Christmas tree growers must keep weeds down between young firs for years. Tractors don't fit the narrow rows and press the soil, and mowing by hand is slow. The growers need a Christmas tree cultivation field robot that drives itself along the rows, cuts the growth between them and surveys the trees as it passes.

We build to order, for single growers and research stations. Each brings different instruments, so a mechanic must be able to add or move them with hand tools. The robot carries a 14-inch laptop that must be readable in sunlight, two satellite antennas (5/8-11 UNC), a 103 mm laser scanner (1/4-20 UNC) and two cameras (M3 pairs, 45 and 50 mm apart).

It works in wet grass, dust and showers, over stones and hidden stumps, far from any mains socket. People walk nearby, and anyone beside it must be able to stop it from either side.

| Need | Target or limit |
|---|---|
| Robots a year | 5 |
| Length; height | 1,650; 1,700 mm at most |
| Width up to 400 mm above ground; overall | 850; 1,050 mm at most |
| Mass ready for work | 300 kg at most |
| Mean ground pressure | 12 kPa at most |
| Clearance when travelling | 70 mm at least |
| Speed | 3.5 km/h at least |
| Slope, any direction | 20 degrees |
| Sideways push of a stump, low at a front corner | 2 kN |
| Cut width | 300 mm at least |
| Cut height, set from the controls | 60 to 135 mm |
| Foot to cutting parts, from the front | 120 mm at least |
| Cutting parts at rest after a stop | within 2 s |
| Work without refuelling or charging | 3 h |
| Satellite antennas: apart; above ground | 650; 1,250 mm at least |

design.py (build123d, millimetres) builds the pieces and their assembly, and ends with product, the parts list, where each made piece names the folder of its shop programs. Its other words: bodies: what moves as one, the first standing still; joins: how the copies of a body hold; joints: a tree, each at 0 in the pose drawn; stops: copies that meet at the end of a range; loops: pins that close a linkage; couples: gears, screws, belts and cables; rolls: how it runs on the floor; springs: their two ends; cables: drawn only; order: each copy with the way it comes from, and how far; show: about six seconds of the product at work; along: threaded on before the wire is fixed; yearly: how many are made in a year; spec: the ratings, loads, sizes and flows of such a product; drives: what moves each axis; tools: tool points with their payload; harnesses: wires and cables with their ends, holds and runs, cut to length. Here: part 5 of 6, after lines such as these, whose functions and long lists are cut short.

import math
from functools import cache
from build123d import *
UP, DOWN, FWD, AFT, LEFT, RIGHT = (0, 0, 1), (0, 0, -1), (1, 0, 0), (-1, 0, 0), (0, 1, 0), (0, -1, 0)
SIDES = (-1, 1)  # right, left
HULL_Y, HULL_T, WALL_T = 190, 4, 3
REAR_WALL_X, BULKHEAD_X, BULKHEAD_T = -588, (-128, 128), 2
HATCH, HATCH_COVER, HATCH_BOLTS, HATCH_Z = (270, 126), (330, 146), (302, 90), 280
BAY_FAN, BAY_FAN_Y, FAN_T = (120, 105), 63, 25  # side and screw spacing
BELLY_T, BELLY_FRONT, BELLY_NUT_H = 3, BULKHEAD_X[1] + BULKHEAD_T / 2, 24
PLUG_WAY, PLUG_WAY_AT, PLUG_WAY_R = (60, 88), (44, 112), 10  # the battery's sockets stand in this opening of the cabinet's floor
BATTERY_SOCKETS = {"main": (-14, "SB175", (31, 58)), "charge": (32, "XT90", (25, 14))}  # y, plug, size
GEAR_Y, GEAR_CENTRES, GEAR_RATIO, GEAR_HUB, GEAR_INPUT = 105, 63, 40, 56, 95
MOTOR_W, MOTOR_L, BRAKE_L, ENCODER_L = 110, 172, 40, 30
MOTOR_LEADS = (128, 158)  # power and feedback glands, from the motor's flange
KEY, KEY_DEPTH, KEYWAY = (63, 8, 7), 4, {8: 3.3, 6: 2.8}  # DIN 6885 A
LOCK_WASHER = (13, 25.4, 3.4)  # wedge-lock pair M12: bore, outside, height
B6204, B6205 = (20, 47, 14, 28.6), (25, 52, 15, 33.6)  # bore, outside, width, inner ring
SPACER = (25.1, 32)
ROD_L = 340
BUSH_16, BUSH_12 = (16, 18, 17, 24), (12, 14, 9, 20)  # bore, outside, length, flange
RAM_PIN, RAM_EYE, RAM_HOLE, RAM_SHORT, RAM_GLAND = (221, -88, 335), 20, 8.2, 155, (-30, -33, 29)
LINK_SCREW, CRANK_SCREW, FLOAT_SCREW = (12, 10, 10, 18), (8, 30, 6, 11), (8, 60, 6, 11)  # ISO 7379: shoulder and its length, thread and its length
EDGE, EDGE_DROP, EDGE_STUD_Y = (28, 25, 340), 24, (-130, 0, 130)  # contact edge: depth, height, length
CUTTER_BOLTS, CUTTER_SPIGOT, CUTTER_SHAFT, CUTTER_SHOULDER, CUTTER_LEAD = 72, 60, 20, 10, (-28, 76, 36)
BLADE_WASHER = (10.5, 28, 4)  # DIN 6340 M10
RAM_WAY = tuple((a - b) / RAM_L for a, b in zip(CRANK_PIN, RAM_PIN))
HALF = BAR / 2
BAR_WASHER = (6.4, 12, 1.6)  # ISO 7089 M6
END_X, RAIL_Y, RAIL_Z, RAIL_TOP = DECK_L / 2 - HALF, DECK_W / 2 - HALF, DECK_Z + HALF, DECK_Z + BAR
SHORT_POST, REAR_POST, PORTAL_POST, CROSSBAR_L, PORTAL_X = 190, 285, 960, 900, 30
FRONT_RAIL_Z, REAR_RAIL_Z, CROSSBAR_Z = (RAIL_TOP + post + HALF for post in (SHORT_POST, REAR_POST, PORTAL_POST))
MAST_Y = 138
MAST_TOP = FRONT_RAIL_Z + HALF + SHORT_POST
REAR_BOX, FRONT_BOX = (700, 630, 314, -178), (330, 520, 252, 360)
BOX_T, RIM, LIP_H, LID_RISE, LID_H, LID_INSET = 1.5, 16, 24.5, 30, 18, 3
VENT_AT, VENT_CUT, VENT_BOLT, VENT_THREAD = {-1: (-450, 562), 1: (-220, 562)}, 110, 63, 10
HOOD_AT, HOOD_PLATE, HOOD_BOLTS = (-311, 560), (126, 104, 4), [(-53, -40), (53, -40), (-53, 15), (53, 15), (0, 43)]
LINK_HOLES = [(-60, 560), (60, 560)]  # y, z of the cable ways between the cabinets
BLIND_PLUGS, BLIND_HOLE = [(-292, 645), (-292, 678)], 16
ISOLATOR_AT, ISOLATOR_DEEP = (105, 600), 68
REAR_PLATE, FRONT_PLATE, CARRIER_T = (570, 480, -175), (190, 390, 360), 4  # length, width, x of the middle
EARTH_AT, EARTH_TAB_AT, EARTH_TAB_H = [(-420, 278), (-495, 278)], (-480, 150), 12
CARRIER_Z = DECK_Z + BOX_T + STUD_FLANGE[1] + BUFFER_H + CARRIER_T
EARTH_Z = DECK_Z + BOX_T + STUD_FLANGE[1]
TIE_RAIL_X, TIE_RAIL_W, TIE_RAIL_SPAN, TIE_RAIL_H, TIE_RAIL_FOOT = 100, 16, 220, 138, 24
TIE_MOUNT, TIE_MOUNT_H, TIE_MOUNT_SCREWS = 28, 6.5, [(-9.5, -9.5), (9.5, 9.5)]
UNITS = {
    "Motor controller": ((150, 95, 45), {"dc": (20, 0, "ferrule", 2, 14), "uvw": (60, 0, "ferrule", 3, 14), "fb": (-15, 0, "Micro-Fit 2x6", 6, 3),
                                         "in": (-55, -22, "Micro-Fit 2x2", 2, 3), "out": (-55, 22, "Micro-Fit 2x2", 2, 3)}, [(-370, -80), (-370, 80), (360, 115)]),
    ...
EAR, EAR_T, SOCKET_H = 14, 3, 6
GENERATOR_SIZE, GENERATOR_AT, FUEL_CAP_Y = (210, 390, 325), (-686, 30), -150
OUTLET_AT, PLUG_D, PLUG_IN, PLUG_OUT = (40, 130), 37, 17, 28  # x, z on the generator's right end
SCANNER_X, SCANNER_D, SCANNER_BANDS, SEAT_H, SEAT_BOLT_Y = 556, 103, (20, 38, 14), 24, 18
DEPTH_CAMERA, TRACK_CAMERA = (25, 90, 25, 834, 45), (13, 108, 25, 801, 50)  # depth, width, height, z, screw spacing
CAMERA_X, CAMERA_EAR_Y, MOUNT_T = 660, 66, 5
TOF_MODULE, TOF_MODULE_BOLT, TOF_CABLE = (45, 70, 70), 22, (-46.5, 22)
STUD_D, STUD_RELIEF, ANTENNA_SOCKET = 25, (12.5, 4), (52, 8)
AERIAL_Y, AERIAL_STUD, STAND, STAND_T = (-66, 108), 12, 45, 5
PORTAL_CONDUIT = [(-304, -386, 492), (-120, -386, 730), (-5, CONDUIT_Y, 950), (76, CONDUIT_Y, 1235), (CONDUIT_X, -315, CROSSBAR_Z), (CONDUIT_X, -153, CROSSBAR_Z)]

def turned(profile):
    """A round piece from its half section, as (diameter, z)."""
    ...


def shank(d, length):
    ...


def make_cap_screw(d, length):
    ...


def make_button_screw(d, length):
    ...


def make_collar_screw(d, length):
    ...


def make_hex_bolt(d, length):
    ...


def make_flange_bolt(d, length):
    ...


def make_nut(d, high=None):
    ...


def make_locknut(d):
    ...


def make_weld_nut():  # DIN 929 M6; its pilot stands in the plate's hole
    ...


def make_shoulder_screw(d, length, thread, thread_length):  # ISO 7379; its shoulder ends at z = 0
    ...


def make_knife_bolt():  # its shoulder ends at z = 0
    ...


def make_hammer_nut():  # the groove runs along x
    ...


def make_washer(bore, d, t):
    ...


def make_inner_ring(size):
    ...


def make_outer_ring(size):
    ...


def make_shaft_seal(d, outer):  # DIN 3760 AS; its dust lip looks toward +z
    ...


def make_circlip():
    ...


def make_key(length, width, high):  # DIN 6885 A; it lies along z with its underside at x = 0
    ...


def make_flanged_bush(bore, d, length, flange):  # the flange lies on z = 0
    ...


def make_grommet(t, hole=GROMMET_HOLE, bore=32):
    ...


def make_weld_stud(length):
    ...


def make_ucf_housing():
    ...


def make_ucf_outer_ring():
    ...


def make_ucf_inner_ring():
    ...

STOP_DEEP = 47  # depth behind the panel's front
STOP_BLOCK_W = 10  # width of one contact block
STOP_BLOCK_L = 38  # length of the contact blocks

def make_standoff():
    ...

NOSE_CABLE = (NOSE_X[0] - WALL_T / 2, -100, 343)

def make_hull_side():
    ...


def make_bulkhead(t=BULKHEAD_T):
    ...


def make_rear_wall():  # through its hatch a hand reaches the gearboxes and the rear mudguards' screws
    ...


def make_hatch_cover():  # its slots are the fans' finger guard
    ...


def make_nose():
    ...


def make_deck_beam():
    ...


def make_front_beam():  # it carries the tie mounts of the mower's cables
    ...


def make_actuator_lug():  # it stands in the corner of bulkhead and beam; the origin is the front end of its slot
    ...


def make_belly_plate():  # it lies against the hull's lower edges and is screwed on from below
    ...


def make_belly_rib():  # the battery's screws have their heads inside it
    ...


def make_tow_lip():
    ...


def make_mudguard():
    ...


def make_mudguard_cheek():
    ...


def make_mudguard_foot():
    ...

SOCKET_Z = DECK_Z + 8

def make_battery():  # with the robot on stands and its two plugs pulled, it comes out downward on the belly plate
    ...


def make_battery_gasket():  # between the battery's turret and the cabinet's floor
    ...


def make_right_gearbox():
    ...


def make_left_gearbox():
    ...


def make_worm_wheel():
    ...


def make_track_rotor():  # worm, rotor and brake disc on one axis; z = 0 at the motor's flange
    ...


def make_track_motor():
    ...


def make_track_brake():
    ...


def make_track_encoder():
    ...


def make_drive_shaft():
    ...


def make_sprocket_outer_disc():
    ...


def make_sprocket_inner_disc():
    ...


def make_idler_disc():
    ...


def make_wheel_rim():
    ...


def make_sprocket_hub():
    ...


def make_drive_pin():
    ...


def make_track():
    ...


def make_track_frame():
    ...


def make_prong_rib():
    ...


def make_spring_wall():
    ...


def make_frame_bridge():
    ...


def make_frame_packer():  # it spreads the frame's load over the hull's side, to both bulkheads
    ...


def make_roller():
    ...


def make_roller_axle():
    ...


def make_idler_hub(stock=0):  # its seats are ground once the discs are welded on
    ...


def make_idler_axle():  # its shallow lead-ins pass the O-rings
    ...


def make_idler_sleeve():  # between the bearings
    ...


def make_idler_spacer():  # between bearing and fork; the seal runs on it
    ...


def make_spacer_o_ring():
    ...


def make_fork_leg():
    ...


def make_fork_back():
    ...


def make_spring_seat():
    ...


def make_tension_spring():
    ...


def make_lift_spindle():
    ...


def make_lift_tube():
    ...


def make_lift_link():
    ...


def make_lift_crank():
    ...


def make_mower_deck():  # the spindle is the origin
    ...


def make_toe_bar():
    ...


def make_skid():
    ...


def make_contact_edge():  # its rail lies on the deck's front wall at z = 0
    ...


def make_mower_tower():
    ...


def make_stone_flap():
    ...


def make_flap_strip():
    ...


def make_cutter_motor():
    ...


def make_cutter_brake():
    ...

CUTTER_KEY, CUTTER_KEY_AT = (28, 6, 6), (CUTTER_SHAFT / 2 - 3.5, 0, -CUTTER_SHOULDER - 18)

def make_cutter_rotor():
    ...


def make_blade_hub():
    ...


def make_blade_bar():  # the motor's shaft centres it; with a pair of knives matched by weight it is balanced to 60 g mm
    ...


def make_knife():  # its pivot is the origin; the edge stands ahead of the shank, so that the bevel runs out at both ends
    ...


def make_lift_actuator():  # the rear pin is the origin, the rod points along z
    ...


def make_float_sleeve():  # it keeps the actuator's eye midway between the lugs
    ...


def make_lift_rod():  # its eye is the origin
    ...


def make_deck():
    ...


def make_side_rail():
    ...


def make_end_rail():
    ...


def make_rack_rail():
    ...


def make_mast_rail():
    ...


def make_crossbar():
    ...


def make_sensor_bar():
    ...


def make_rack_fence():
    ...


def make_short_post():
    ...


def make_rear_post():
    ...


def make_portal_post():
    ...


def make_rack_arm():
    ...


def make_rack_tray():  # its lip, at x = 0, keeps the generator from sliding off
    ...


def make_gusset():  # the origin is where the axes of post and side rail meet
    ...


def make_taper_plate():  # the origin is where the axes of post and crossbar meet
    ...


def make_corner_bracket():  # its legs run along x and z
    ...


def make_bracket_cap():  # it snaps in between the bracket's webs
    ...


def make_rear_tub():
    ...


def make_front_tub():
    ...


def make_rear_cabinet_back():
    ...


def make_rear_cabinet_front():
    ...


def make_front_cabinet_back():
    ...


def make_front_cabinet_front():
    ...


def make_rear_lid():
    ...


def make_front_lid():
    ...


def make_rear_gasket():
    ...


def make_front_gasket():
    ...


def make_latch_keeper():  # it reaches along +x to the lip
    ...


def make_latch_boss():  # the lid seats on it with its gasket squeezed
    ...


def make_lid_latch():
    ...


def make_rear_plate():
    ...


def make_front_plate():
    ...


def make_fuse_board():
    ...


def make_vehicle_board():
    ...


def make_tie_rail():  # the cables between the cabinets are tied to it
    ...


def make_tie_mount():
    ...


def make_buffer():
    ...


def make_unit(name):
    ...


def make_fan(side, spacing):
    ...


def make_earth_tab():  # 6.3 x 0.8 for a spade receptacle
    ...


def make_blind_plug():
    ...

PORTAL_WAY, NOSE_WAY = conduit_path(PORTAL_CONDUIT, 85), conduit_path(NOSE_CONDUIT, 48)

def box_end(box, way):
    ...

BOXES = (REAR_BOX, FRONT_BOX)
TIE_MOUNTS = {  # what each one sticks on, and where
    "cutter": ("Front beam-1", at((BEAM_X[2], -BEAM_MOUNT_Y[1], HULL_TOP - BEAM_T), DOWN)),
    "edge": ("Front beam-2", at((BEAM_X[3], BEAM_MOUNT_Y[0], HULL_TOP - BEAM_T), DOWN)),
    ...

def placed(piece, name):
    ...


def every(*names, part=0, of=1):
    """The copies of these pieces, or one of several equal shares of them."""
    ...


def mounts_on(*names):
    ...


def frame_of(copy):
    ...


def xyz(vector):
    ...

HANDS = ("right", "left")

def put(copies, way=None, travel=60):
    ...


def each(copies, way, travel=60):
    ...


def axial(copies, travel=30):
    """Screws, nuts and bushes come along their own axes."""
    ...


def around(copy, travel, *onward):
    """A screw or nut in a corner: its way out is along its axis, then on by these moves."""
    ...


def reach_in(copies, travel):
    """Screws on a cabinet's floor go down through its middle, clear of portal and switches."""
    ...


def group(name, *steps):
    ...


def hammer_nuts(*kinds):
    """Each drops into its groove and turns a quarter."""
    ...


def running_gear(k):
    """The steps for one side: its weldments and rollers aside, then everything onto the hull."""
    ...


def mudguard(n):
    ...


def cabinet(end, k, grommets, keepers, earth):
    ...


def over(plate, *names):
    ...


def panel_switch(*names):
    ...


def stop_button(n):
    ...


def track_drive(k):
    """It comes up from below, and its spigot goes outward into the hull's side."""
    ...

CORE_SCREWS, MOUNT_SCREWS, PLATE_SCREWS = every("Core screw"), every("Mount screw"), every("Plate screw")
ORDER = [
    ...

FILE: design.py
    # mower with its lift
    *group("lower links", put(["Lift tube-1"]), put(["Lift link-1"], RIGHT), put(["Lift link-2"], LEFT), axial(every("Tube bush", "Link bush", part=0, of=2)), axial(["Lift spindle-1"], 380)),
    *group("upper links", put(["Lift tube-2"]), each(["Lift crank-2", "Lift crank-1", "Lift link-3"], RIGHT, 120), put(["Lift link-4"], LEFT), axial(every("Tube bush", "Link bush", part=1, of=2)),
           axial(["Lift spindle-2"], 380)),
    *group("blade", put(["Blade bar-1"]), put(every("Knife"), DOWN), axial(every("Knife bolt")), axial(every("Knife nut")), put(["Blade hub-1"], UP), axial(every("Blade bolt"))),
    *group("mower", put(["Mower deck-1"]), put(every("Mower tower"), UP), put(every("Skid"), DOWN), put(["Toe bar-1"], FWD),
           put(["@lower links"], FWD, 100), axial(every("Link screw", part=0, of=2)), axial(every("Link nut", part=0, of=2), 20),
           put(["@upper links"], UP), axial(every("Link screw", part=1, of=2)), axial(every("Link nut", part=1, of=2), 20),
           axial(every("Stone flap")), axial(every("Flap strip")), axial(every("Flap screw")), axial(every("Flap nut")),
           axial(every("Contact edge")), axial(every("Edge nut")), axial(mounts_on("Mower deck")),
           put(every("Lift actuator", "Lift rod"), [-v for v in RAM_WAY], 150), axial(["Actuator pin-1"], 45), axial(["Actuator washer-1"], 12), axial(["Actuator nut-1"], 12),
           put(every("Cutter motor", "Cutter rotor", "Cutter brake"), UP, 280), axial(every("Cutter motor bolt")), put(["Cutter key-1"], FWD, 15), put(["@blade"], DOWN, 80), axial(["Blade washer-1"]), axial(["Blade centre bolt-1"])),
    *put(["@mower"], DOWN, 330), *axial(every("Spindle bolt")), *put(every("Float sleeve"), UP), *around("Float pin-1", 75, (0, 0, 80)),
    *around("Actuator washer-2", 14, (0, 0, 80)), *around("Actuator nut-2", 14, (0, 0, 80)),
    # running gear
    *axial(every("Frame bolt"), 45),
    *track_drive(0), *track_drive(1), *running_gear(0), *running_gear(1),
    *[step for n in range(1, 5) for step in mudguard(n)],
    *group("hatch", put(["Hatch cover-1"]), put(every("Bay fan"), FWD), axial(every("Bay fan screw"), 40), axial(every("Bay fan nut"))), *put(["@hatch"], AFT), *axial(every("Hatch bolt")),
    # profile frame on the deck
    *group("mast", put(["Mast rail-1"]), put(every("Short post")[2:], UP), axial(CORE_SCREWS[:2], 45)),
    *group("front frame", put(["End rail-1"]), put(every("Short post")[:2], UP), axial(CORE_SCREWS[2:4], 45), put(["@mast"], UP), axial(CORE_SCREWS[8:10], 45), hammer_nuts("front")),
    *group("rear frame", put(["Rack rail-1"]), put(every("Rear post"), UP), axial(CORE_SCREWS[4:6], 45), put(["End rail-2"], UP), axial(CORE_SCREWS[10:12], 45),
           put(every("Rack arm"), AFT), axial(CORE_SCREWS[14:], 45), hammer_nuts("rear")),
    *group("portal", put(["Crossbar-1"]), put(every("Portal post"), DOWN), axial(CORE_SCREWS[12:14], 45), put(every("Side rail"), DOWN), axial(CORE_SCREWS[6:8], 45),
           put(every("Antenna stud"), UP), axial(every("Stud screw"), 45), hammer_nuts("sides")),
    *group("deck", put(["Deck-1"]), each(["@portal", "@front frame", "@rear frame"], UP), axial(every("Deck screw") + mounts_on("Deck"))),
    *put(["@deck"], UP), *hammer_nuts("plates", "bars", "brackets"),
    *put(["Gusset-1"], RIGHT), *put(["Gusset-2"], LEFT), *put(every("Taper plate"), AFT), *put(["Rack tray-1"], AFT, 260), *put(every("Corner bracket"), DOWN),
    *axial(PLATE_SCREWS[:-4], 12), *axial(PLATE_SCREWS[-4:], 35), *[step for cap, s in zip(every("Bracket cap"), SIDES) for step in put([cap], Vector(0, -s, -1).normalized(), 30)],
    *put(["Sensor bar-1"], FWD), *put(every("Rack fence"), UP), *axial(every("Bar washer")), *axial(every("Bar screw"), 45), *hammer_nuts("mounts", "hood"),
    # cabinets and electronics
    *group("rear cabinet", cabinet("Rear", 0, every("Grommet")[:4], slice(4), every("Earth stud")), axial(["Grommet-7", "Small grommet-1", *mounts_on("Rear tub", "Rear cabinet back", "Rear cabinet front")], 80),
           axial(every("Blind plug", "Vent grille", "Cable hood")), axial(every("Vent screw", "Hood screw")), axial(every("Hood nut", "Fan"), 90), axial(every("Fan guard")), axial(every("Fan screw"), 40), stop_button(1),
           *[around(nut, 20, (40, -100, 0), (0, 0, 350)) for nut in every("Earth nut")]),
    *group("front cabinet", cabinet("Front", 1, every("Grommet")[4:6], slice(4, 6), []), axial(["Conduit gland-1", *mounts_on("Front tub", "Front cabinet front")], 80), around("Gland nut-1", 25, (0, -80, 0), (0, 0, 260)),
           stop_button(2), panel_switch("Reset button", "Reset button nut", "Reset contacts")),
    {"put": ["@rear cabinet"], "path": [(0, 0, 400), (-800, 0, 0)]}, *put(["@front cabinet"], UP, 480), *reach_in(every("Cabinet bolt"), 60),
    {"put": every("Link sleeve"), "path": [(-80, 0, 0), (0, 0, 220)]}, *axial(["Cord gland-1"]), *around("Cord gland nut-1", 30, (0, 100, 0), (0, 0, 250)),
    *group("rear plate", put(["Rear plate-1"]), axial(every("Standoff")[:4]), put(["Fuse board-1"], UP), axial(every("Board screw")[:4]), put(over(REAR_PLATE, *UNITS), UP),
           axial(over(REAR_PLATE, "Unit screw")[:-2], 100), put(["Tie rail-1"], UP), axial(every("Unit screw")[-2:], 160)),
    *group("front plate", put(["Front plate-1"]), axial(every("Standoff")[4:]), put(["Vehicle board-1"], UP), axial(every("Board screw")[4:]), put(over(FRONT_PLATE, *UNITS), UP), axial(over(FRONT_PLATE, "Unit screw"), 100)),
    {"put": ["@rear plate"], "path": [(0, 0, 400), (-800, 0, 0)]}, *put(["@front plate"], UP, 350), *reach_in(every("Buffer screw"), 170),
    {"put": ["Isolator contacts-1"], "path": [(0, -60, 0), (0, 0, 200)]}, *panel_switch("Isolator nut", "Isolator knob"), *stop_button(3),
    # sensors, antennas and conduits
    *put(["Scanner seat-1"], UP), *axial(MOUNT_SCREWS[:2]), *put(every("Scanner base", "Scanner window", "Scanner cap"), UP), *axial(["Scanner screw-1"], 40),
    *group("cameras", put(["Camera mount-1"]), put(every("Depth camera", "Depth camera glass"), FWD), put(every("Tracking camera", "Tracking camera glass"), FWD), axial(every("Camera screw"), 50)),
    *put(["@cameras"], FWD), *axial(MOUNT_SCREWS[2:4]),
    *group("range sensor", put(["Sensor housing-1"]), put(every("Infrared lamp", "Range camera"), FWD, 80), axial(every("Module screw"))),
    *put(["@range sensor"], FWD), *axial(MOUNT_SCREWS[4:6], 80),
    *group("sensor front", put(["Sensor front-1"]), put(every("Sensor pane"), AFT)),
    *axial(every("Satellite antenna", "Aerial stand")), *axial(MOUNT_SCREWS[6:], 55), *axial(every("Radio aerial", "Mobile aerial")), *axial(every("Aerial nut"), 16),
    {"put": every("Portal conduit", "Nose conduit"), "in_place": "threaded"}, {"put": every("Post tie", "Bar tie", "Sensor tie"), "in_place": "tied"},
    *put(every("Generator", "Generator base", "Fuel cap", "Fuel vent"), UP, 400), *axial(["Mains plug-1"]),
    # belly and battery, once the leads are laid through the open hull
    *group("belly", put(["Belly plate-1"]), put(every("Belly rib"), UP), put(["Battery-1"], UP), axial(every("Battery screw"), 45), put(["Battery gasket-1"], UP)),
    *put(["@belly"], DOWN, 330), *axial(every("Belly bolt")),
    # covers
    *put(["@sensor front"], FWD), *axial(every("Sensor front screw")),
    *group("sun hood", put(["Sun hood-1"]), put(["Sun hood cheek-1"], RIGHT), put(["Sun hood cheek-2"], LEFT), put(["Sun hood strap-1"], DOWN)),
    *group("rear lid", put(["Rear lid-1"]), each(["Earth tab-1", "Rear gasket-1"], DOWN), put(["@sun hood"], UP), axial(every("Sun hood screw")), axial(every("Lid washer")), axial(every("Sun hood nut")),
           put(["Laptop-1"], UP, 200), axial(every("Laptop screw"))),
    *group("front lid", put(["Front lid-1"]), put(["Front gasket-1"], DOWN)),
    *each(["@rear lid", "@front lid"], UP, 100), *each(every("Lid latch"), UP, 30),
    *group("generator hood", put(["Generator hood-1"]), put(["Generator hood cheek-1"], RIGHT), put(["Generator hood rim-1"], LEFT)), *put(["@generator hood"], UP, 200), *axial(every("Thumb screw")),
]


# ---------------------------------------------------------------- wiring
# 230 V, 3 A:   generator > mains cord > charger, which feeds 10 A into the battery's own charging socket (fuse 15 A), ahead of the isolator;
#               its plug is its disconnector. The cabinet and its lid are earthed, each wire on a stud of its own.
# 48 V, 80 A:   battery (fuse 100 A) > plug > isolator > supply block (Fuse block-1) > converter (fuse 10 A) and drive rail.
# Drive rail:   supply block > two contactors in series > drive block (Fuse block-2, 3 x 40 A) > two track controllers and the cutter's.
#               The second contactor closes 1 s after the first; until then 47 Ohm across it charge the controllers' 3 mF with 1.2 A at most.
#               Each controller draws up to 36 A; they share a limit of 75 A over CAN.
#               Each motor has three phase wires and a feedback cable with its Hall sensors, thermistor, brake coil and, on the tracks, encoder.
# 12 V, 15 A:   converter > fuse board (computer, router, cabinet fan, infrared lamp, bay fans) and vehicle board (handset receiver, safety relay, lift).
# Stops:        all three buttons lie in both channels of the safety relay, the mower's contact edge on its 8.2 kOhm input, the handset's stop contact
#               in its supply. It drops both contactors and opens the lift's supply, and the spring brakes of tracks and cutter close.
#               The reset button starts it again, unless a mirror contact shows that a contactor has welded.
# Data:         CAN from the computer through the three controllers and the vehicle board to the handset receiver. Scanner and range camera
#               hang on the computer's powered Ethernet ports; cameras, satellite receiver and inertial sensor on its USB.
def end(copy, by, point, out, **more):
    return {"on": copy, "by": by, "at": xyz(point), "out": xyz(out), **more}


def socket(copy, name, pole=None):
    """A socket on top of a cased unit, or one pole of its terminal."""
    (_, _, high), sockets, _ = UNITS[copy.rpartition("-")[0]]
    x, y, plug, count, pitch = sockets[name]
    point = frame_of(copy).origin + Vector(x, y + (pitch * (pole - (count + 1) / 2) if pole else 0), high + SOCKET_H)
    return end(copy, plug, point, UP, row=LEFT, **({"pitch": pitch} if plug == "ferrule" else {"keyed": "labels"}))


def header(board, reference):
    return {"board": f"{board} board-1", "ref": reference, "out": UP, "keyed": "labels"}


def terminals(copy, point, way):
    """The screw terminals at one end of a button's contact blocks."""
    return end(copy, "ferrule", frame_of(copy).from_local_coords(point), way, row=FWD, pitch=STOP_BLOCK_W)


def tie(copy, point, along):
    return {"tie": copy, "at": xyz(point), "along": along}


def on_mounts(**mounts):
    """Ties on tie mounts: the way that each bundle runs, and its diameter."""
    copies = dict(zip(TIE_MOUNTS, every("Tie mount")))
    return {name: tie(copies[name], frame_of(copies[name]).from_local_coords((0, 0, TIE_MOUNT_H + d / 2)), along) for name, (along, d) in mounts.items()}


def fork(point, along):
    return {"at": xyz(point), "along": along}


def inside(conduit, count):
    return [xyz(conduit @ (k / count)) for k in range(count + 1)]


def wires(a, b, cores):
    """Pin to pin between two ends. cores: (net, size and colour, amps)."""
    return [[net, f"{a}.{pin}", f"{b}.{pin}", size, amps] for pin, (net, size, amps) in enumerate(cores, 1)]


def cable(kind, d, a="a", b="b", **more):
    return {"kind": kind, "d": d, "from": a, "to": b, **more}


def multicore(kind, d, cores, a="a", b="b"):
    """Pin to pin in one jacket. cores: (net, colour, amps)."""
    return cable(f"{len(cores)}x{kind}", d, a, b, cores=[[net, str(pin), str(pin), colour, amps] for pin, (net, colour, amps) in enumerate(cores, 1)])


def can_cable(*ends):
    return multicore("0.25 screened CAN cable", 4.5, CAN, *ends)


def harness(name, ends, holds, runs, **conductors):
    return {"name": name, "after": "Mains plug-1", "ends": ends, "holds": holds, "runs": runs, **conductors}


def lead(name, a, b, length, points, what, cover=None, **more):
    """A harness without branches: a list of cores or one cable."""
    run = ["a", length, *points, "b"]
    return harness(name, {"a": a, "b": b}, {}, [{"via": run, "cover": cover} if cover else run], **more, **({"cables": [what]} if isinstance(what, dict) else {"wires": wires("a", "b", what)}))


def poles(net, amps):
    return [(net, "red", amps), ("GND", "black", amps)]


def supply(plus, size, amps):
    return [(net, f"{size} {colour}", amps) for net, colour, _ in poles(plus, amps)]


MAIN, MOTOR_WIRE = "16 mm2 silicone", "6 mm2 silicone"
PHASES = [(net, f"{MOTOR_WIRE} {colour}", 36) for net, colour in zip("UVW", ("black", "blue", "grey"))]
EARTH = [("PE", "1.5 mm2 green-yellow", 0)]
CAN = [("CANH", "white", 0.1), ("CANL", "blue", 0.1), ("GND", "black", 0.2)]
HALLS = [(net, colour, 0.1) for net, colour in (("+5V", "red"), ("0V", "black"), ("HALL_U", "orange"), ("HALL_V", "violet"), ("HALL_W", "blue"), ("TEMP", "white"))]
BRAKE = [("BRAKE+", "brown", 0.5), ("BRAKE-", "turquoise", 0.5)]
FEEDBACK_CABLE = multicore("0.25 screened cable", 7, HALLS + [("ENC_A", "grey", 0.1), ("ENC_B", "pink", 0.1)] + BRAKE)
ISOLATOR_Y = REAR_BOX[1] / 2 - ISOLATOR_DEEP
DRIP_LOOP = Spline(PORTAL_CONDUIT[0], (-326, -390, 458), (-336, -359, 434), (-330, -326, 462), (-321, -337, 505), (-318, -340, 535), (-318, -315, 560))

TIE_Z = CARRIER_Z + TIE_RAIL_H


def battery_socket(name):
    y, plug, (length, width) = BATTERY_SOCKETS[name]
    return end("Battery-1", plug, (PLUG_WAY_AT[0], PLUG_WAY_AT[1] + y, SOCKET_Z), UP, row=FWD if length > width else LEFT)


def isolator(side):
    return end("Isolator contacts-1", "ferrule", (ISOLATOR_AT[0] + 14 * side, ISOLATOR_Y, ISOLATOR_AT[1] + 18 * side), RIGHT)


def main_lead(name, a, b, length, points, net):
    return lead(name, a, b, length, points, [(net, MAIN + (" black" if net == "GND" else " red"), 80)])


def track_leads(k):
    n, y = k + 1, SIDES[k] * GEAR_Y
    power, signals = (end(f"Track motor-{n}", "lead", frame_of(f"Track motor-{n}").from_local_coords((0, MOTOR_W / 2 + 10, z)), UP, row=LEFT, pitch=pitch) for z, pitch in zip(MOTOR_LEADS, (6, 0.5)))
    return [lead(f"{HANDS[k].title()} motor", power, socket(f"Motor controller-{n}", "uvw"), 345, [(-252, y, 389), (-253, y, 490), (-281, 0.9 * y, 535)], PHASES, "braid"),
            lead(f"{HANDS[k].title()} feedback", signals, socket(f"Motor controller-{n}", "fb"), 495, [(-236, y, 389), (-234, y, 510), (-308, 0.9 * y, 585)], FEEDBACK_CABLE)]


def link(k):
    """The way from the tie rail through both cabinet walls."""
    return [(box_end(box, way), *LINK_HOLES[k]) for box, way in zip(BOXES, (1, -1))]


HARNESSES = [
    harness("Battery", {"plug": battery_socket("main"), "plus": isolator(-1), "minus": socket("Fuse block-1", "in", 2)}, {},
            [["plug", 235, (50, 118, 520), (82, 190, 575), "plus"], ["plug", 150, (48, 88, 500), (60, 66, 518), "minus"]],
            wires=[["GND", "plug.1", "minus.1", MAIN + " black", 80], ["BAT+", "plug.2", "plus.1", MAIN + " red", 80]], after="@belly"),
    main_lead("Supply plus", isolator(1), socket("Fuse block-1", "in", 1), 370, [(115, 130, 625), (90, 30, 590)], "+48V"),
    main_lead("First contactor", socket("Fuse block-1", "a", 1), socket("Contactor-1", "in"), 250, [(32, 45, 520), (8, 115, 545)], "+48V"),
    main_lead("Second contactor", socket("Contactor-1", "out"), socket("Contactor-2", "in"), 130, [(-92, 185, 535)], "LINK"),
    main_lead("Drive plus", socket("Contactor-2", "out"), socket("Fuse block-2", "in", 1), 260, [(-148, 115, 550), (-126, 42, 525)], "DRIVE+"),
    main_lead("Drive minus", socket("Fuse block-1", "a", 2), socket("Fuse block-2", "in", 2), 240, [(15, 75, 500), (-40, 95, 500), (-95, 75, 500)], "GND"),
    lead("Right controller", socket("Fuse block-2", "b"), socket("Motor controller-1", "dc"), 340, [(-205, 20, 545), (-320, -50, 550)], supply("DRIVE+", MOTOR_WIRE, 36), "ties"),
    lead("Left controller", socket("Fuse block-2", "c"), socket("Motor controller-2", "dc"), 245, [(-240, 45, 520), (-320, 55, 535)], supply("DRIVE+", MOTOR_WIRE, 36), "ties"),
    lead("Precharge", socket("Contactor-2", "taps"), socket("Precharge resistor-1", "taps"), 155, [(-132, 215, 525), (-100, 226, 495)], [("LINK", "AWG20 red", 1.2), ("DRIVE+", "AWG20 orange", 1.2)], "sleeve"),
    lead("Charge", socket("Charger-1", "dc"), battery_socket("charge"), 505, [(-225, 190, 570), (-20, 185, 565), (40, 150, 490)], supply("CHARGE+", "4 mm2", 15), "ties", after="@belly"),
    harness("Mains cord", {"a": end("Generator-1", "screw", frame_of("Mains plug-1").from_local_coords((0, 0, PLUG_OUT)), RIGHT, drawn="Mains plug-1", fitted_in_place=True), "b": socket("Charger-1", "ac")},
            {"gland": {"by": "Cord gland-1", "at": xyz(frame_of("Cord gland-1").from_local_coords((0, 0, 9))), "along": FWD}, **on_mounts(back=(LEFT, 7))},
            [["a", 150, (-625, -240, 519), "gland", 305, (-480, -205, 535), (-505, -100, 570), "back", 325, (-490, 110, 605), (-415, 175, 605), "b"]], cables=[cable("3x1.0 mains cord", 7, amps=3)]),
    lead("Earth", socket("Charger-1", "pe"), end("Earth stud-1", "ring M6", (*EARTH_AT[0], EARTH_Z), FWD, row=UP), 240, [(-332, 245, 515), (-335, 275, 440)], EARTH),
    {**lead("Lid earth", end("Earth stud-2", "ring M6", (*EARTH_AT[1], EARTH_Z), RIGHT, row=UP), end("Earth tab-1", "spade 6.3", frame_of("Earth tab-1").from_local_coords((0, 0, EARTH_TAB_H)), DOWN),
            560, [(-500, 205, 440), (-495, 90, 480), (-495, 215, 560), (-485, 165, 650)], EARTH), "after": "@rear lid"},
    *track_leads(0), *track_leads(1),
    lead("Computer CAN", socket("Computer-1", "can"), socket("Motor controller-1", "in"), 540, [(10, -135, 530), (-200, -138, 500), (-390, -135, 505)], can_cable()),
    lead("Track CAN", socket("Motor controller-1", "out"), socket("Motor controller-2", "in"), 160, [(-425, 0, 510)], can_cable()),
    lead("Cutter CAN", socket("Motor controller-3", "out"), header("Vehicle", "J4"), 335, [(280, 115, 500), (255, 20, 470), (275, -90, 480)], can_cable()),
    lead("Computer supply", header("Fuse", "J2"), socket("Computer-1", "power"), 150, [(18, -78, 520)], multicore("0.75 cable", 6, [(net, colour, 2.7) for net, pair in (("COMPUTER", ("red", "brown")), ("GND", ("black", "blue"))) for colour in pair])),
    lead("Router supply", header("Fuse", "J3"), socket("Router-1", "power"), 285, [(-40, -72, 490), (-125, -78, 495), (-165, -145, 495)], multicore("0.34 cable", 4, poles("ROUTER", 0.5))),
    lead("Vehicle supply", socket("Converter-1", "b"), header("Vehicle", "J1"), 215, [(432, -5, 515), (435, -70, 505)], supply("+12V", "2.5 mm2", 6), "ties"),
    lead("Safety supply", header("Vehicle", "J2"), socket("Safety relay-1", "power"), 165, [(358, -75, 540)],
         [(net, f"0.75 mm2 {colour}", amps) for net, colour, amps in (("PERMIT", "orange", 0.2), ("GND", "black", 1.2), ("AUX", "red", 1), ("STATUS", "white", 0.1),
                                                                      ("LIFT_FUSED", "brown", 3), ("LIFT_SUPPLY", "violet", 3))], "ties"),
    harness("Reset", {"relay": socket("Safety relay-1", "reset"), "upper": terminals("Reset contacts-1", (0, -19, 26), UP), "lower": terminals("Reset contacts-1", (0, 19, 26), DOWN)},
            {"y": fork((470, -170, 600), RIGHT)}, [{"via": ["relay", 215, (425, -80, 580), "y"], "cover": "twisted"}, ["y", 90, (480, -203, 645), "upper"], ["y", 85, (480, -203, 563), "lower"]],
            wires=[["RESET_A", "relay.1", "upper.1", "AWG20 blue", 0.1], ["RESET_B", "relay.2", "lower.1", "AWG20 white", 0.1]]),
    lead("Network", socket("Computer-1", "lan"), socket("Router-1", "lan"), 205, [(-155, -155, 555)], cable("Cat6", 5.5)),
    lead("Satellite data", socket("Computer-1", "gnss"), socket("Satellite receiver-1", "usb"), 380, [(-110, -120, 580), (-280, -155, 545)], cable("USB cable", 4, amps=0.4)),
    lead("Inertial data", socket("Computer-1", "imu"), socket("Inertial sensor-1", "usb"), 275, [(-135, -92, 540), (-250, -30, 505)], cable("USB cable", 4, amps=0.1)),
    harness("Fan", {"fan": end("Fan-1", "lead", (VENT_AT[-1][0] + 46, -290, VENT_AT[-1][1] - 36), FWD, row=LEFT, pitch=1.6), "board": header("Fuse", "J4")}, on_mounts(vent=(FWD, 3), wall3=(FWD, 3)),
            [{"via": ["fan", 95, "vent", 135, "wall3", 390, (-140, -265, 460), (-135, -110, 445), (-95, -74, 465), (-60, -72, 475), "board"], "cover": "twisted"}], wires=wires("board", "fan", supply("FAN", "AWG24", 0.2))),
    harness("Bay fans", {**{f"fan{n}": end(f"Bay fan-{n}", "lead", (REAR_WALL_X - WALL_T / 2 + FAN_T, s * 8, HATCH_Z + 38), FWD, row=UP, pitch=1.6) for n, s in enumerate(SIDES, 1)}, "board": header("Fuse", "J6")},
            on_mounts(hatch=(FWD, 4), bay=(FWD, 4)),
            [["fan1", 100, "hatch"], ["fan2", 100, "hatch"], {"via": ["hatch", 155, "bay", 425, (-270, -30, 345), (-245, -88, 355), (-243, -95, 389), (-240, -92, 430), (-200, -82, 452), (-120, -80, 480), "board"], "cover": "sleeve"}],
            wires=[[net, f"board.{n + 2 * k}", f"fan{n}.{k + 1}", size, amps] for n in (1, 2) for k, (net, size, amps) in enumerate(supply("BAY_FANS", "AWG24", 0.35))]),
    harness("Left link",
            {"drive": socket("Fuse block-2", "a"), "supply": socket("Fuse block-1", "b"), "fuses": header("Fuse", "J1"), "k1": socket("Contactor-1", "coil"), "k2": socket("Contactor-2", "coil"),
             "cutter": socket("Motor controller-3", "dc"), "in": socket("Converter-1", "in"), "out": socket("Converter-1", "a"), "loop": socket("Safety relay-1", "loop"), "coils": socket("Safety relay-1", "out"),
             **{f"{name}{n}": terminals(f"Stop contacts-{n}", (0, way[2] * STOP_BLOCK_L / 2, 8 - STOP_DEEP), way) for n in (1, 2, 3) for name, way in (("upper", UP), ("lower", DOWN))}},
            {"rail": tie("Tie rail-1", (TIE_RAIL_X, LINK_HOLES[1][0], TIE_Z + 7.5), FWD), "front": fork((235, *LINK_HOLES[1]), FWD), "contactors": fork((-5, 135, 585), AFT),
             **on_mounts(wall1=(AFT, 5), wall2=(AFT, 5), wall5=(RIGHT, 5)), "button": fork((295, 165, 575), LEFT)},
            [{"via": ["rail", 135, *link(1), "front"], "cover": "braid", "dressed": True},
             ["rail", 345, (20, 40, 580), (-110, 15, 560), "drive"], ["rail", 165, (35, 50, 548), "supply"], ["rail", 215, (55, 35, 555), (38, -25, 520), "fuses"],
             ["rail", 145, (45, 95, 580), "contactors"], ["contactors", 105, "k1"], ["contactors", 205, (-115, 150, 565), "k2"],
             {"via": ["rail", 360, (45, 95, 610), (25, 260, 655), "wall1", 310, "wall2"], "cover": "sleeve"}, ["wall2", 135, (-420, 285, 680), "upper1"], ["wall2", 170, (-400, 292, 620), (-425, 282, 582), "lower1"],
             {"via": ["rail", 310, (50, 40, 590), (75, -15, 630), (150, -75, 615), "wall5"], "cover": "sleeve"}, ["wall5", 190, (135, -215, 605), (113, -272, 598), "upper3"], ["wall5", 245, (145, -215, 560), (115, -262, 490), "lower3"],
             ["front", 225, (340, 100, 555), "cutter"], ["front", 150, (295, 35, 535), "in"], ["front", 210, (340, 35, 545), "out"],
             ["front", 175, (285, 0, 565), "loop"], {"via": ["front", 205, (310, 5, 575), "coils"], "cover": "ties"},
             ["front", 145, (285, 95, 575), "button"], ["button", 95, (298, 200, 620), "upper2"], ["button", 95, (298, 200, 530), "lower2"]],
            cables=[cable("4x0.34 cable", 5, "coils", f"k{n}", cores=[[net, str(4 * n - 4 + pin), str(pin), *core]
                                                                       for pin, (net, *core) in enumerate(poles(f"COIL{n}", 0.5) + [(f"MIRROR{n}_A", "blue", 0.1), (f"MIRROR{n}_B", "white", 0.1)], 1)]) for n in (1, 2)],
            wires=wires("drive", "cutter", supply("DRIVE+", MOTOR_WIRE, 36)) + wires("supply", "in", supply("+48V", "2.5 mm2", 5)) + wires("out", "fuses", supply("+12V", "2.5 mm2", 7))
            + [[f"STOP{c}_{k}", a, b, f"AWG20 {colour}", 0.1] for c, colour in ((1, "orange"), (2, "violet"))
               for k, (a, b) in enumerate(((f"loop.{2 * c - 1}", f"upper2.{c}"), (f"lower2.{c}", f"upper3.{c}"), (f"lower3.{c}", f"upper1.{c}"), (f"lower1.{c}", f"loop.{2 * c}")))]),
    harness("Right link", {"track": socket("Motor controller-2", "out"), "handset": socket("Handset receiver-1", "io"), "cutter": socket("Motor controller-3", "in"), "board": header("Vehicle", "J5")},
            {"rail": tie("Tie rail-1", (TIE_RAIL_X, LINK_HOLES[0][0], TIE_Z + 5), FWD), "front": fork((225, *LINK_HOLES[0]), FWD)},
            [{"via": ["rail", 125, *link(0), "front"], "cover": "braid", "dressed": True}, ["rail", 640, (-100, -15, 570), (-380, 40, 560), "track"],
             ["rail", 305, (-95, -45, 530), "handset"], ["front", 220, (260, -10, 520), (280, 65, 510), "cutter"],
             ["front", 190, (290, -115, 520), "board"]],
            cables=[can_cable("track", "cutter"), multicore("0.34 screened cable", 6, CAN + [("AUX", "red", 0.2), ("AUX", "brown", 0.2), ("PERMIT", "orange", 0.2)], "handset", "board")]),
    harness("Mower",
            {"uvw": socket("Motor controller-3", "uvw"), "fb": socket("Motor controller-3", "fb"), "board": header("Vehicle", "J3"), "relay": socket("Safety relay-1", "edge"),
             "motor": end("Cutter motor-1", "lead", frame_of("Cutter motor-1").from_local_coords(CUTTER_LEAD), AFT, row=LEFT, pitch=2.5),
             "lift": end("Lift actuator-1", "lead", frame_of("Lift actuator-1").from_local_coords(RAM_GLAND), LEFT, row=FWD, pitch=1),
             "bumper": end("Contact edge-1", "lead", frame_of("Contact edge-1").from_local_coords((0, EDGE[1] / 2 + 4, 5)), RIGHT)},
            on_mounts(gland=(FWD, 16), wall4=(RIGHT, 8), nose=(AFT, 16), edge=(LEFT, 5), mower=(LEFT, 4.5), guard=(FWD, 4.5), cutter=(AFT, 15), ceiling=(RIGHT, 6)),
            [{"via": ["uvw", 275, (405, 135, 535), (375, 200, 515), (405, 240, 480), "gland"], "cover": "ties"}, ["fb", 245, (345, 160, 520), (390, 238, 480), "gland"],
             ["board", 255, (450, -115, 495), (505, -30, 500), "wall4", 330, (480, 125, 520), (400, 175, 490), (395, 228, 475), "gland"], ["relay", 195, (450, -40, 540), (505, -10, 508), "wall4"],
             {"via": ["gland", 604, *inside(NOSE_WAY, 16), (590, -78, 339), (565, -97, 342), NOSE_CABLE, "nose"], "in": "Nose conduit-1", "dressed": True},
             ["nose", 145, (462, -75, 346), (484, -25, 348), "edge", 385, (500, 95, 310), (535, 105, 170), "mower"],
             ["mower", 115, (562, -42, 116), "guard", 90, (648, -52, 114), (650, -32, 107), "bumper"],
             {"via": ["nose", 265, (445, -65, 343), (445, 0, 343), (442, 65, 343), "cutter", 350, (290, 108, 325), (245, 100, 240), (265, 82, 165), "motor"], "cover": "braid"},
             ["cutter", 230, (300, 118, 360), (230, 105, 361), "ceiling", 155, (205, 5, 335), (205, -25, 300), "lift"]],
            wires=wires("uvw", "motor", PHASES),
            cables=[cable("8x0.14 screened robot cable", 5, "fb", "motor", cores=[[net, str(pin), str(pin + len(PHASES)), *core] for pin, (net, *core) in enumerate(HALLS + BRAKE, 1)]),
                    multicore("0.34 robot cable", 4.5, [("EDGE_A", "brown", 0.01), ("EDGE_B", "white", 0.01)], "relay", "bumper"),
                    cable("5x0.5 robot cable", 6, "board", "lift", cores=[["LIFT_A", "1", "1", "brown", 3], ["LIFT_B", "2", "2", "blue", 3], ["+3V3", "4", "3", "red", 0.01],
                                                                            ["WIPER", "5", "4", "white", 0.01], ["GND", "6", "5", "black", 0.01]])]),
    harness("Sensors",
            {"scanner": end("Scanner base-1", "lead", (SCANNER_X, 60, MAST_TOP + SEAT_H + 10), LEFT),
             "depth": end("Depth camera-1", "USB-C", (CAMERA_X - DEPTH_CAMERA[0] / 2, -DEPTH_CAMERA[1] / 2, DEPTH_CAMERA[3]), RIGHT, row=UP),
             "track": end("Tracking camera-1", "micro USB", (CAMERA_X - TRACK_CAMERA[0] / 2, -TRACK_CAMERA[1] / 2, TRACK_CAMERA[3]), RIGHT, row=UP),
             "tof": end("Range camera-1", "M12 8", frame_of("Range camera-1").from_local_coords((-20, -TOF_MODULE[2] / 2, TOF_MODULE[0] / 2)), DOWN),
             "lamp": end("Infrared lamp-1", "M8 3", frame_of("Infrared lamp-1").from_local_coords((0, -TOF_MODULE[2] / 2, TOF_MODULE[0] / 2)), DOWN),
             **{f"pc_{name}": socket("Computer-1", name) for name in ("depth", "track", "tof")}, "pc_scanner": {**socket("Computer-1", "scanner"), "fitted_in_place": True}, "fuses": header("Fuse", "J5")},
            {"mast": tie("Short post-3", (END_X, -MAST_Y - HALF - 5.5, 715), DOWN), "post": tie("Short post-1", (END_X - HALF - 2, HALF - RAIL_Y + 5, 448), DOWN),
             **on_mounts(deck=(AFT, 13.5), side1=(AFT, 11.5), side2=(AFT, 11.5), side3=(AFT, 11.5)), "hood": fork((HOOD_AT[0] + 7, -285, HOOD_AT[1]), LEFT)},
            [["scanner", 425, (525, 100, 850), (492, 50, 825), (495, -70, 810), (540, -150, 770), "mast"],
             ["depth", 290, (625, -100, 855), (570, -120, 850), (535, -165, 800), "mast"], ["track", 275, (640, -110, 830), (595, -150, 845), (562, -175, 800), "mast"],
             ["mast", 350, (585, -180, 630), (580, -245, 550), (550, -312, 490), "post", 155, (520, -316, 405), "deck"],
             ["tof", 480, (602, 10, 555), (602, -42, 515), (590, -110, 485), (545, -260, 440), (490, -293, 408), "deck"],
             ["lamp", 460, (602, -51, 515), (585, -110, 450), (535, -260, 428), (485, -293, 403), "deck"],
             ["deck", 750, (370, -295, 435), (260, -292, 625), (box_end(REAR_BOX, 1), *BLIND_PLUGS[0]), (-30, -230, 625), "pc_scanner"],
             {"via": ["deck", 345, (260, -315, 420), "side1", 140, (PORTAL_X, -322.5, 445), "side2", 140, "side3", 270, (-250, -330, 445), (-302, -338, 500), (-304, -337, 540), (-304, -315, 558), "hood"], "cover": "ties"},
             ["hood", 380, (-250, -235, 580), (-100, -215, 595), "pc_tof"], ["hood", 365, (-250, -245, 565), (-60, -230, 565), "pc_depth"], ["hood", 405, (-250, -252, 555), (-20, -240, 560), "pc_track"],
             ["hood", 460, (-260, -190, 580), (-100, -68, 560), "fuses"]],
            cables=[cable("black Cat6", 6, "scanner", "pc_scanner"), cable("white Cat6", 6, "tof", "pc_tof"), cable("black USB cable", 4.5, "depth", "pc_depth", amps=0.7), cable("black USB cable", 4.5, "track", "pc_track", amps=0.3),
                    cable("2x0.25 cable", 4, "fuses", "lamp", cores=[["INFRARED", "1", "1", "brown", 0.5], ["GND", "2", "3", "blue", 0.5]])]),
    harness("Antennas",
            {**{hand: end(f"Satellite antenna-{k + 1}", "SMA", frame_of(f"Satellite antenna-{k + 1}").from_local_coords((ANTENNA_SOCKET[0], 0, ANTENNA_SOCKET[1])), DOWN) for k, hand in enumerate(HANDS)},
             **{name.lower(): end(f"{name} aerial-1", "SMA", frame_of(f"{name} aerial-1").from_local_coords((0, 0, -AERIAL_STUD)), DOWN, exit=FWD) for name in ("Radio", "Mobile")},
             "a": socket("Satellite receiver-1", "a"), "b": socket("Satellite receiver-1", "b"), "router": socket("Router-1", "aerial"), "handset": socket("Handset receiver-1", "aerial")},
            {"top": tie("Crossbar-1", (PORTAL_X + HALF + 4.5, PORTAL_CONDUIT[-1][1] + 20, CROSSBAR_Z), RIGHT), "hood": fork((HOOD_AT[0] - 7, -290, HOOD_AT[1]), LEFT)},
            [["right", 390, (98, -345, 1398), (92, -260, 1418), (95, -140, 1428), (88, -98, 1408), "top"], ["left", 590, (78, 330, 1365), (66, 130, 1315), (66, -60, 1380), "top"],
             ["radio", 120, (72, -80, 1425), "top"], ["mobile", 275, (68, 80, 1425), (58, -30, 1400), "top"],
             {"via": ["top", 1450, *inside(PORTAL_WAY, 30)[-2::-1], *inside(DRIP_LOOP, 14)[1:], "hood"],
              "in": "Portal conduit-1", "dressed": True},
             ["hood", 180, (-370, -225, 540), "a"], ["hood", 160, (-350, -225, 535), "b"], ["hood", 170, (-275, -225, 535), "router"], ["hood", 345, (-300, -190, 560), (-205, -70, 520), "handset"]],
            cables=[cable("coax", 4.5, "right", "a"), cable("coax", 4.5, "left", "b"), cable("coax", 2.8, "mobile", "router"), cable("coax", 2.8, "radio", "handset")]),
]


def lashing(side):
    """An elastic cord round the generator's handle, over its shoulder and round a rear post."""
    x, y, post = GENERATOR_AT[0], 22 * side, side * RAIL_Y
    turn = [(x - 31, 745), (x, 765), (x + 31, 745), (x, 728)]
    points = [Vector(u, 20 + y + side * 2.5 * k - side * 14, z) for k, (u, z) in enumerate(turn + turn[:2])]
    points += [Vector(x + 50, GENERATOR_AT[1] + side * 120, 738), Vector(x + 70, GENERATOR_AT[1] + side * 205, 705), Vector(-END_X - 26, post - side * 30, 595),
               *[Vector(-END_X + 27 * u, post + side * 27 * v, 570 - 13 * k) for k, (u, v) in enumerate(((-1, 0), (0, 1), (1, 0), (0, -1), (-1, 0)))]]
    return {"d": 9, "finish": "#e0521f plastic", "through": [["frame", xyz(p), xyz((b - a).normalized())] for a, p, b in zip(points[:1] + points, points, points[1:] + points[-1:])]}


if __name__ == "__main__":
    assembly = Compound(children=[
        *placed(make_hull_side(), "Hull side"),  # Hull side
        *placed(make_bulkhead(), "Bulkhead"),  # Bulkhead
        *placed(make_rear_wall(), "Rear wall"),  # Rear wall
        *placed(make_hatch_cover(), "Hatch cover"),  # Hatch cover
        *placed(make_hex_bolt(6, 12), "Hatch bolt"),  # Hatch bolt
        *placed(make_weld_nut(), "Hatch nut"),  # Hatch nut
        *placed(make_fan(*BAY_FAN), "Bay fan"),  # Bay fan
        *placed(make_button_screw(4, 35), "Bay fan screw"),  # Bay fan screw
        *placed(make_locknut(4), "Bay fan nut"),  # Bay fan nut
        *placed(make_nose(), "Nose"),  # Nose
        *placed(make_deck_beam(), "Deck beam"),  # Deck beam
        *placed(make_front_beam(), "Front beam"),  # Front beam
        *placed(make_actuator_lug(), "Actuator lug"),  # Actuator lug
        *placed(make_belly_plate(), "Belly plate"),  # Belly plate
        *placed(make_belly_rib(), "Belly rib"),  # Belly rib
        *placed(make_button_screw(8, 20), "Belly bolt"),  # Belly bolt
        *placed(make_nut(8, BELLY_NUT_H), "Belly nut"),  # Belly nut
        *placed(make_tow_lip(), "Tow lip"),  # Tow lip
        *placed(make_button_screw(8, 20), "Tow bolt"),  # Tow bolt
        *placed(make_locknut(8), "Tow nut"),  # Tow nut
        *placed(make_button_screw(8, 16), "Nose screw"),  # Nose screw
        *placed(make_locknut(8), "Nose nut"),  # Nose nut
        *placed(make_battery(), "Battery"),  # Battery
        *placed(make_button_screw(8, 16), "Battery screw"),  # Battery screw
        *placed(make_battery_gasket(), "Battery gasket"),  # Battery gasket
        *placed(make_mudguard(), "Mudguard"),  # Mudguard
        *placed(make_mudguard_cheek(), "Mudguard cheek"),  # Mudguard cheek
        *placed(make_mudguard_foot(), "Mudguard foot"),  # Mudguard foot
        *placed(make_cap_screw(6, 10), "Mudguard screw"),  # Mudguard screw
        *placed(make_right_gearbox(), "Right gearbox"),  # Right gearbox
        *placed(make_left_gearbox(), "Left gearbox"),  # Left gearbox
        *placed(make_hex_bolt(8, 16), "Gearbox bolt"),  # Gearbox bolt
        *placed(make_worm_wheel(), "Worm wheel"),  # Worm wheel
        *placed(make_track_rotor(), "Track rotor"),  # Track rotor
        *placed(make_track_motor(), "Track motor"),  # Track motor
        *placed(make_track_brake(), "Track brake"),  # Track brake
        *placed(make_track_encoder(), "Track encoder"),  # Track encoder
        *placed(make_ucf_housing(), "Flange bearing"),  # Flange bearing
        *placed(make_ucf_outer_ring(), "Flange bearing insert"),  # Flange bearing insert
        *placed(make_ucf_inner_ring(), "Flange bearing ring"),  # Flange bearing ring
        *placed(make_hex_bolt(10, 30), "Flange bearing bolt"),  # Flange bearing bolt
        *placed(make_drive_shaft(), "Drive shaft"),  # Drive shaft
        *placed(make_key(*KEY), "Shaft key"),  # Shaft key
        *placed(make_sprocket_hub(), "Sprocket hub"),  # Sprocket hub
        *placed(make_sprocket_inner_disc(), "Sprocket inner disc"),  # Sprocket inner disc
        *placed(make_sprocket_outer_disc(), "Sprocket outer disc"),  # Sprocket outer disc
        *placed(make_wheel_rim(), "Wheel rim"),  # Wheel rim
        *placed(make_drive_pin(), "Drive pin"),  # Drive pin
        *placed(make_flange_bolt(8, 20), "Pin bolt"),  # Pin bolt
        *placed(make_washer(*LOCK_WASHER), "Hub washer"),  # Hub washer
        *placed(make_hex_bolt(12, 25), "Hub bolt"),  # Hub bolt
        *placed(make_track(), "Track"),  # Track
        *placed(make_track_frame(), "Track frame"),  # Track frame
        *placed(make_prong_rib(), "Prong rib"),  # Prong rib
        *placed(make_spring_wall(), "Spring wall"),  # Spring wall
        *placed(make_frame_bridge(), "Frame bridge"),  # Frame bridge
        *placed(make_frame_packer(), "Frame packer"),  # Frame packer
        *placed(make_hex_bolt(12, 40), "Frame bolt"),  # Frame bolt
        *placed(make_locknut(12), "Frame nut"),  # Frame nut
        *placed(make_roller(), "Roller"),  # Roller
        *placed(make_roller_axle(), "Roller axle"),  # Roller axle
        *placed(make_inner_ring(B6204), "Roller bearing inner"),  # Roller bearing inner
        *placed(make_outer_ring(B6204), "Roller bearing outer"),  # Roller bearing outer
        *placed(make_circlip(), "Circlip"),  # Circlip
        *placed(make_shaft_seal(*B6204[:2]), "Roller seal"),  # Roller seal
        *placed(make_hex_bolt(10, 20), "Roller bolt"),  # Roller bolt
        *placed(make_idler_hub(), "Idler hub"),  # Idler hub
        *placed(make_idler_disc(), "Idler disc"),  # Idler disc
        *placed(make_inner_ring(B6205), "Idler bearing inner"),  # Idler bearing inner
        *placed(make_outer_ring(B6205), "Idler bearing outer"),  # Idler bearing outer
        *placed(make_idler_sleeve(), "Idler sleeve"),  # Idler sleeve
        *placed(make_idler_spacer(), "Idler spacer"),  # Idler spacer
        *placed(make_spacer_o_ring(), "Spacer O-ring"),  # Spacer O-ring
        *placed(make_shaft_seal(SPACER[1], B6205[1]), "Idler seal"),  # Idler seal
        *placed(make_idler_axle(), "Idler axle"),  # Idler axle
        *placed(make_washer(13, 37, 3), "Idler washer"),  # Idler washer
        *placed(make_hex_bolt(12, 25), "Idler bolt"),  # Idler bolt
        *placed(make_fork_leg(), "Fork leg"),  # Fork leg
        *placed(make_fork_back(), "Fork back"),  # Fork back
        *placed(turned(shank(16, ROD_L) + [(0, 0)]), "Tension rod"),  # Tension rod
        *placed(make_nut(16), "Fork nut"),  # Fork nut
        *placed(make_nut(16), "Tension nut"),  # Tension nut
        *placed(make_nut(16), "Tension locknut"),  # Tension locknut
        *placed(make_spring_seat(), "Spring seat"),  # Spring seat
        *placed(make_tension_spring(), "Tension spring"),  # Tension spring
        *placed(make_lift_spindle(), "Lift spindle"),  # Lift spindle
        *placed(make_hex_bolt(10, 20), "Spindle bolt"),  # Spindle bolt
        *placed(make_lift_tube(), "Lift tube"),  # Lift tube
        *placed(make_flanged_bush(*BUSH_16), "Tube bush"),  # Tube bush
        *placed(make_lift_link(), "Lift link"),  # Lift link
        *placed(make_flanged_bush(*BUSH_12), "Link bush"),  # Link bush
        *placed(make_lift_crank(), "Lift crank"),  # Lift crank
        *placed(make_shoulder_screw(*LINK_SCREW), "Link screw"),  # Link screw
        *placed(make_locknut(10), "Link nut"),  # Link nut
        *placed(make_lift_actuator(), "Lift actuator"),  # Lift actuator
        *placed(make_lift_rod(), "Lift rod"),  # Lift rod
        *placed(make_shoulder_screw(*CRANK_SCREW), "Actuator pin"),  # Actuator pin
        *placed(make_shoulder_screw(*FLOAT_SCREW), "Float pin"),  # Float pin
        *placed(make_float_sleeve(), "Float sleeve"),  # Float sleeve
        *placed(make_washer(*BAR_WASHER), "Actuator washer"),  # Actuator washer
        *placed(make_locknut(6), "Actuator nut"),  # Actuator nut
        *placed(make_mower_deck(), "Mower deck"),  # Mower deck
        *placed(make_mower_tower(), "Mower tower"),  # Mower tower
        *placed(make_toe_bar(), "Toe bar"),  # Toe bar
        *placed(make_skid(), "Skid"),  # Skid
        *placed(make_contact_edge(), "Contact edge"),  # Contact edge
        *placed(make_locknut(5), "Edge nut"),  # Edge nut
        *placed(make_stone_flap(), "Stone flap"),  # Stone flap
        *placed(make_flap_strip(), "Flap strip"),  # Flap strip
        *placed(make_button_screw(6, 20), "Flap screw"),  # Flap screw
        *placed(make_locknut(6), "Flap nut"),  # Flap nut
        *placed(make_cutter_motor(), "Cutter motor"),  # Cutter motor
        *placed(make_cutter_brake(), "Cutter brake"),  # Cutter brake
        *placed(make_cutter_rotor(), "Cutter rotor"),  # Cutter rotor
        *placed(make_hex_bolt(8, 16), "Cutter motor bolt"),  # Cutter motor bolt
        *placed(make_key(*CUTTER_KEY), "Cutter key"),  # Cutter key
        *placed(make_blade_hub(), "Blade hub"),  # Blade hub
        *placed(make_blade_bar(), "Blade bar"),  # Blade bar
        *placed(make_washer(*BLADE_WASHER), "Blade washer"),  # Blade washer
        *placed(make_hex_bolt(10, 25), "Blade centre bolt"),  # Blade centre bolt
        *placed(make_hex_bolt(8, 16), "Blade bolt"),  # Blade bolt
        *placed(make_knife(), "Knife"),  # Knife
        *placed(make_knife_bolt(), "Knife bolt"),  # Knife bolt
        *placed(make_locknut(10), "Knife nut"),  # Knife nut
        *placed(make_deck(), "Deck"),  # Deck
        *placed(make_flange_bolt(6, 25), "Deck screw"),  # Deck screw
        *placed(make_side_rail(), "Side rail"),  # Side rail
        *placed(make_end_rail(), "End rail"),  # End rail
        *placed(make_rack_rail(), "Rack rail"),  # Rack rail
        *placed(make_mast_rail(), "Mast rail"),  # Mast rail
        *placed(make_crossbar(), "Crossbar"),  # Crossbar
        *placed(make_sensor_bar(), "Sensor bar"),  # Sensor bar
        *placed(make_short_post(), "Short post"),  # Short post
        *placed(make_rear_post(), "Rear post"),  # Rear post
        *placed(make_portal_post(), "Portal post"),  # Portal post
        *placed(make_rack_arm(), "Rack arm"),  # Rack arm
        *placed(make_rack_fence(), "Rack fence"),  # Rack fence
        *placed(make_rack_tray(), "Rack tray"),  # Rack tray
        *placed(make_cap_screw(8, 35), "Core screw"),  # Core screw
        *placed(make_cap_screw(8, 35), "Stud screw"),  # Stud screw
        *placed(make_hammer_nut(), "Hammer nut"),  # Hammer nut
        *placed(make_gusset(), "Gusset"),  # Gusset
        *placed(make_taper_plate(), "Taper plate"),  # Taper plate
        *placed(make_corner_bracket(), "Corner bracket"),  # Corner bracket
        *placed(make_bracket_cap(), "Bracket cap"),  # Bracket cap
        *placed(make_button_screw(6, 10), "Plate screw"),  # Plate screw
        *placed(make_washer(*BAR_WASHER), "Bar washer"),  # Bar washer
        *placed(make_cap_screw(6, 30), "Bar screw"),  # Bar screw
        *placed(make_collar_screw(6, 12), "Mount screw"),  # Mount screw
        *placed(make_rear_tub(), "Rear tub"),  # Rear tub
        *placed(make_front_tub(), "Front tub"),  # Front tub
        *placed(make_rear_cabinet_back(), "Rear cabinet back"),  # Rear cabinet back
        *placed(make_rear_cabinet_front(), "Rear cabinet front"),  # Rear cabinet front
        *placed(make_front_cabinet_back(), "Front cabinet back"),  # Front cabinet back
        *placed(make_front_cabinet_front(), "Front cabinet front"),  # Front cabinet front
        *placed(make_flange_bolt(8, 30), "Cabinet bolt"),  # Cabinet bolt
        *placed(make_rear_lid(), "Rear lid"),  # Rear lid
        *placed(make_front_lid(), "Front lid"),  # Front lid
        *placed(make_rear_gasket(), "Rear gasket"),  # Rear gasket
        *placed(make_front_gasket(), "Front gasket"),  # Front gasket
        *placed(make_latch_keeper(), "Latch keeper"),  # Latch keeper
        *placed(make_latch_boss(), "Latch boss"),  # Latch boss
        *placed(make_lid_latch(), "Lid latch"),  # Lid latch
        *placed(make_weld_stud(10), "Buffer stud"),  # Buffer stud
        *placed(make_weld_stud(12), "Earth stud"),  # Earth stud
        *placed(make_earth_tab(), "Earth tab"),  # Earth tab
        *placed(make_locknut(6), "Earth nut"),  # Earth nut
        *placed(make_buffer(), "Buffer"),  # Buffer
        *placed(make_cap_screw(6, 10), "Buffer screw"),  # Buffer screw
        *placed(make_rear_plate(), "Rear plate"),  # Rear plate
        *placed(make_front_plate(), "Front plate"),  # Front plate
        *placed(make_unit("Motor controller"), "Motor controller"),  # Motor controller
        *placed(make_unit("Fuse block"), "Fuse block"),  # Fuse block
        *placed(make_unit("Contactor"), "Contactor"),  # Contactor
        *placed(make_unit("Precharge resistor"), "Precharge resistor"),  # Precharge resistor
        *placed(make_unit("Charger"), "Charger"),  # Charger
        *placed(make_unit("Computer"), "Computer"),  # Computer
        *placed(make_unit("Satellite receiver"), "Satellite receiver"),  # Satellite receiver
        *placed(make_unit("Router"), "Router"),  # Router
        *placed(make_unit("Handset receiver"), "Handset receiver"),  # Handset receiver
        *placed(make_unit("Inertial sensor"), "Inertial sensor"),  # Inertial sensor
        *placed(make_unit("Converter"), "Converter"),  # Converter
        *placed(make_unit("Safety relay"), "Safety relay"),  # Safety relay
        *placed(make_cap_screw(4, 8), "Unit screw"),  # Unit screw
        *placed(make_standoff(), "Standoff"),  # Standoff
        *placed(make_fuse_board(), "Fuse board"),  # Fuse board
        *placed(make_vehicle_board(), "Vehicle board"),  # Vehicle board
        *placed(make_cap_screw(3, 6), "Board screw"),  # Board screw
        *placed(make_grommet(BOX_T), "Grommet"),  # Grommet
        *placed(make_grommet(WALL_T), "Nose grommet"),  # Nose grommet
        *placed(make_grommet(BOX_T, BLIND_HOLE, 6), "Small grommet"),  # Small grommet
        *placed(make_tie_rail(), "Tie rail"),  # Tie rail
        *placed(make_tie_mount(), "Tie mount"),  # Tie mount
        *placed(make_cap_screw(4, 8), "Tie mount screw"),  # Tie mount screw
        *placed(make_blind_plug(), "Blind plug"),  # Blind plug
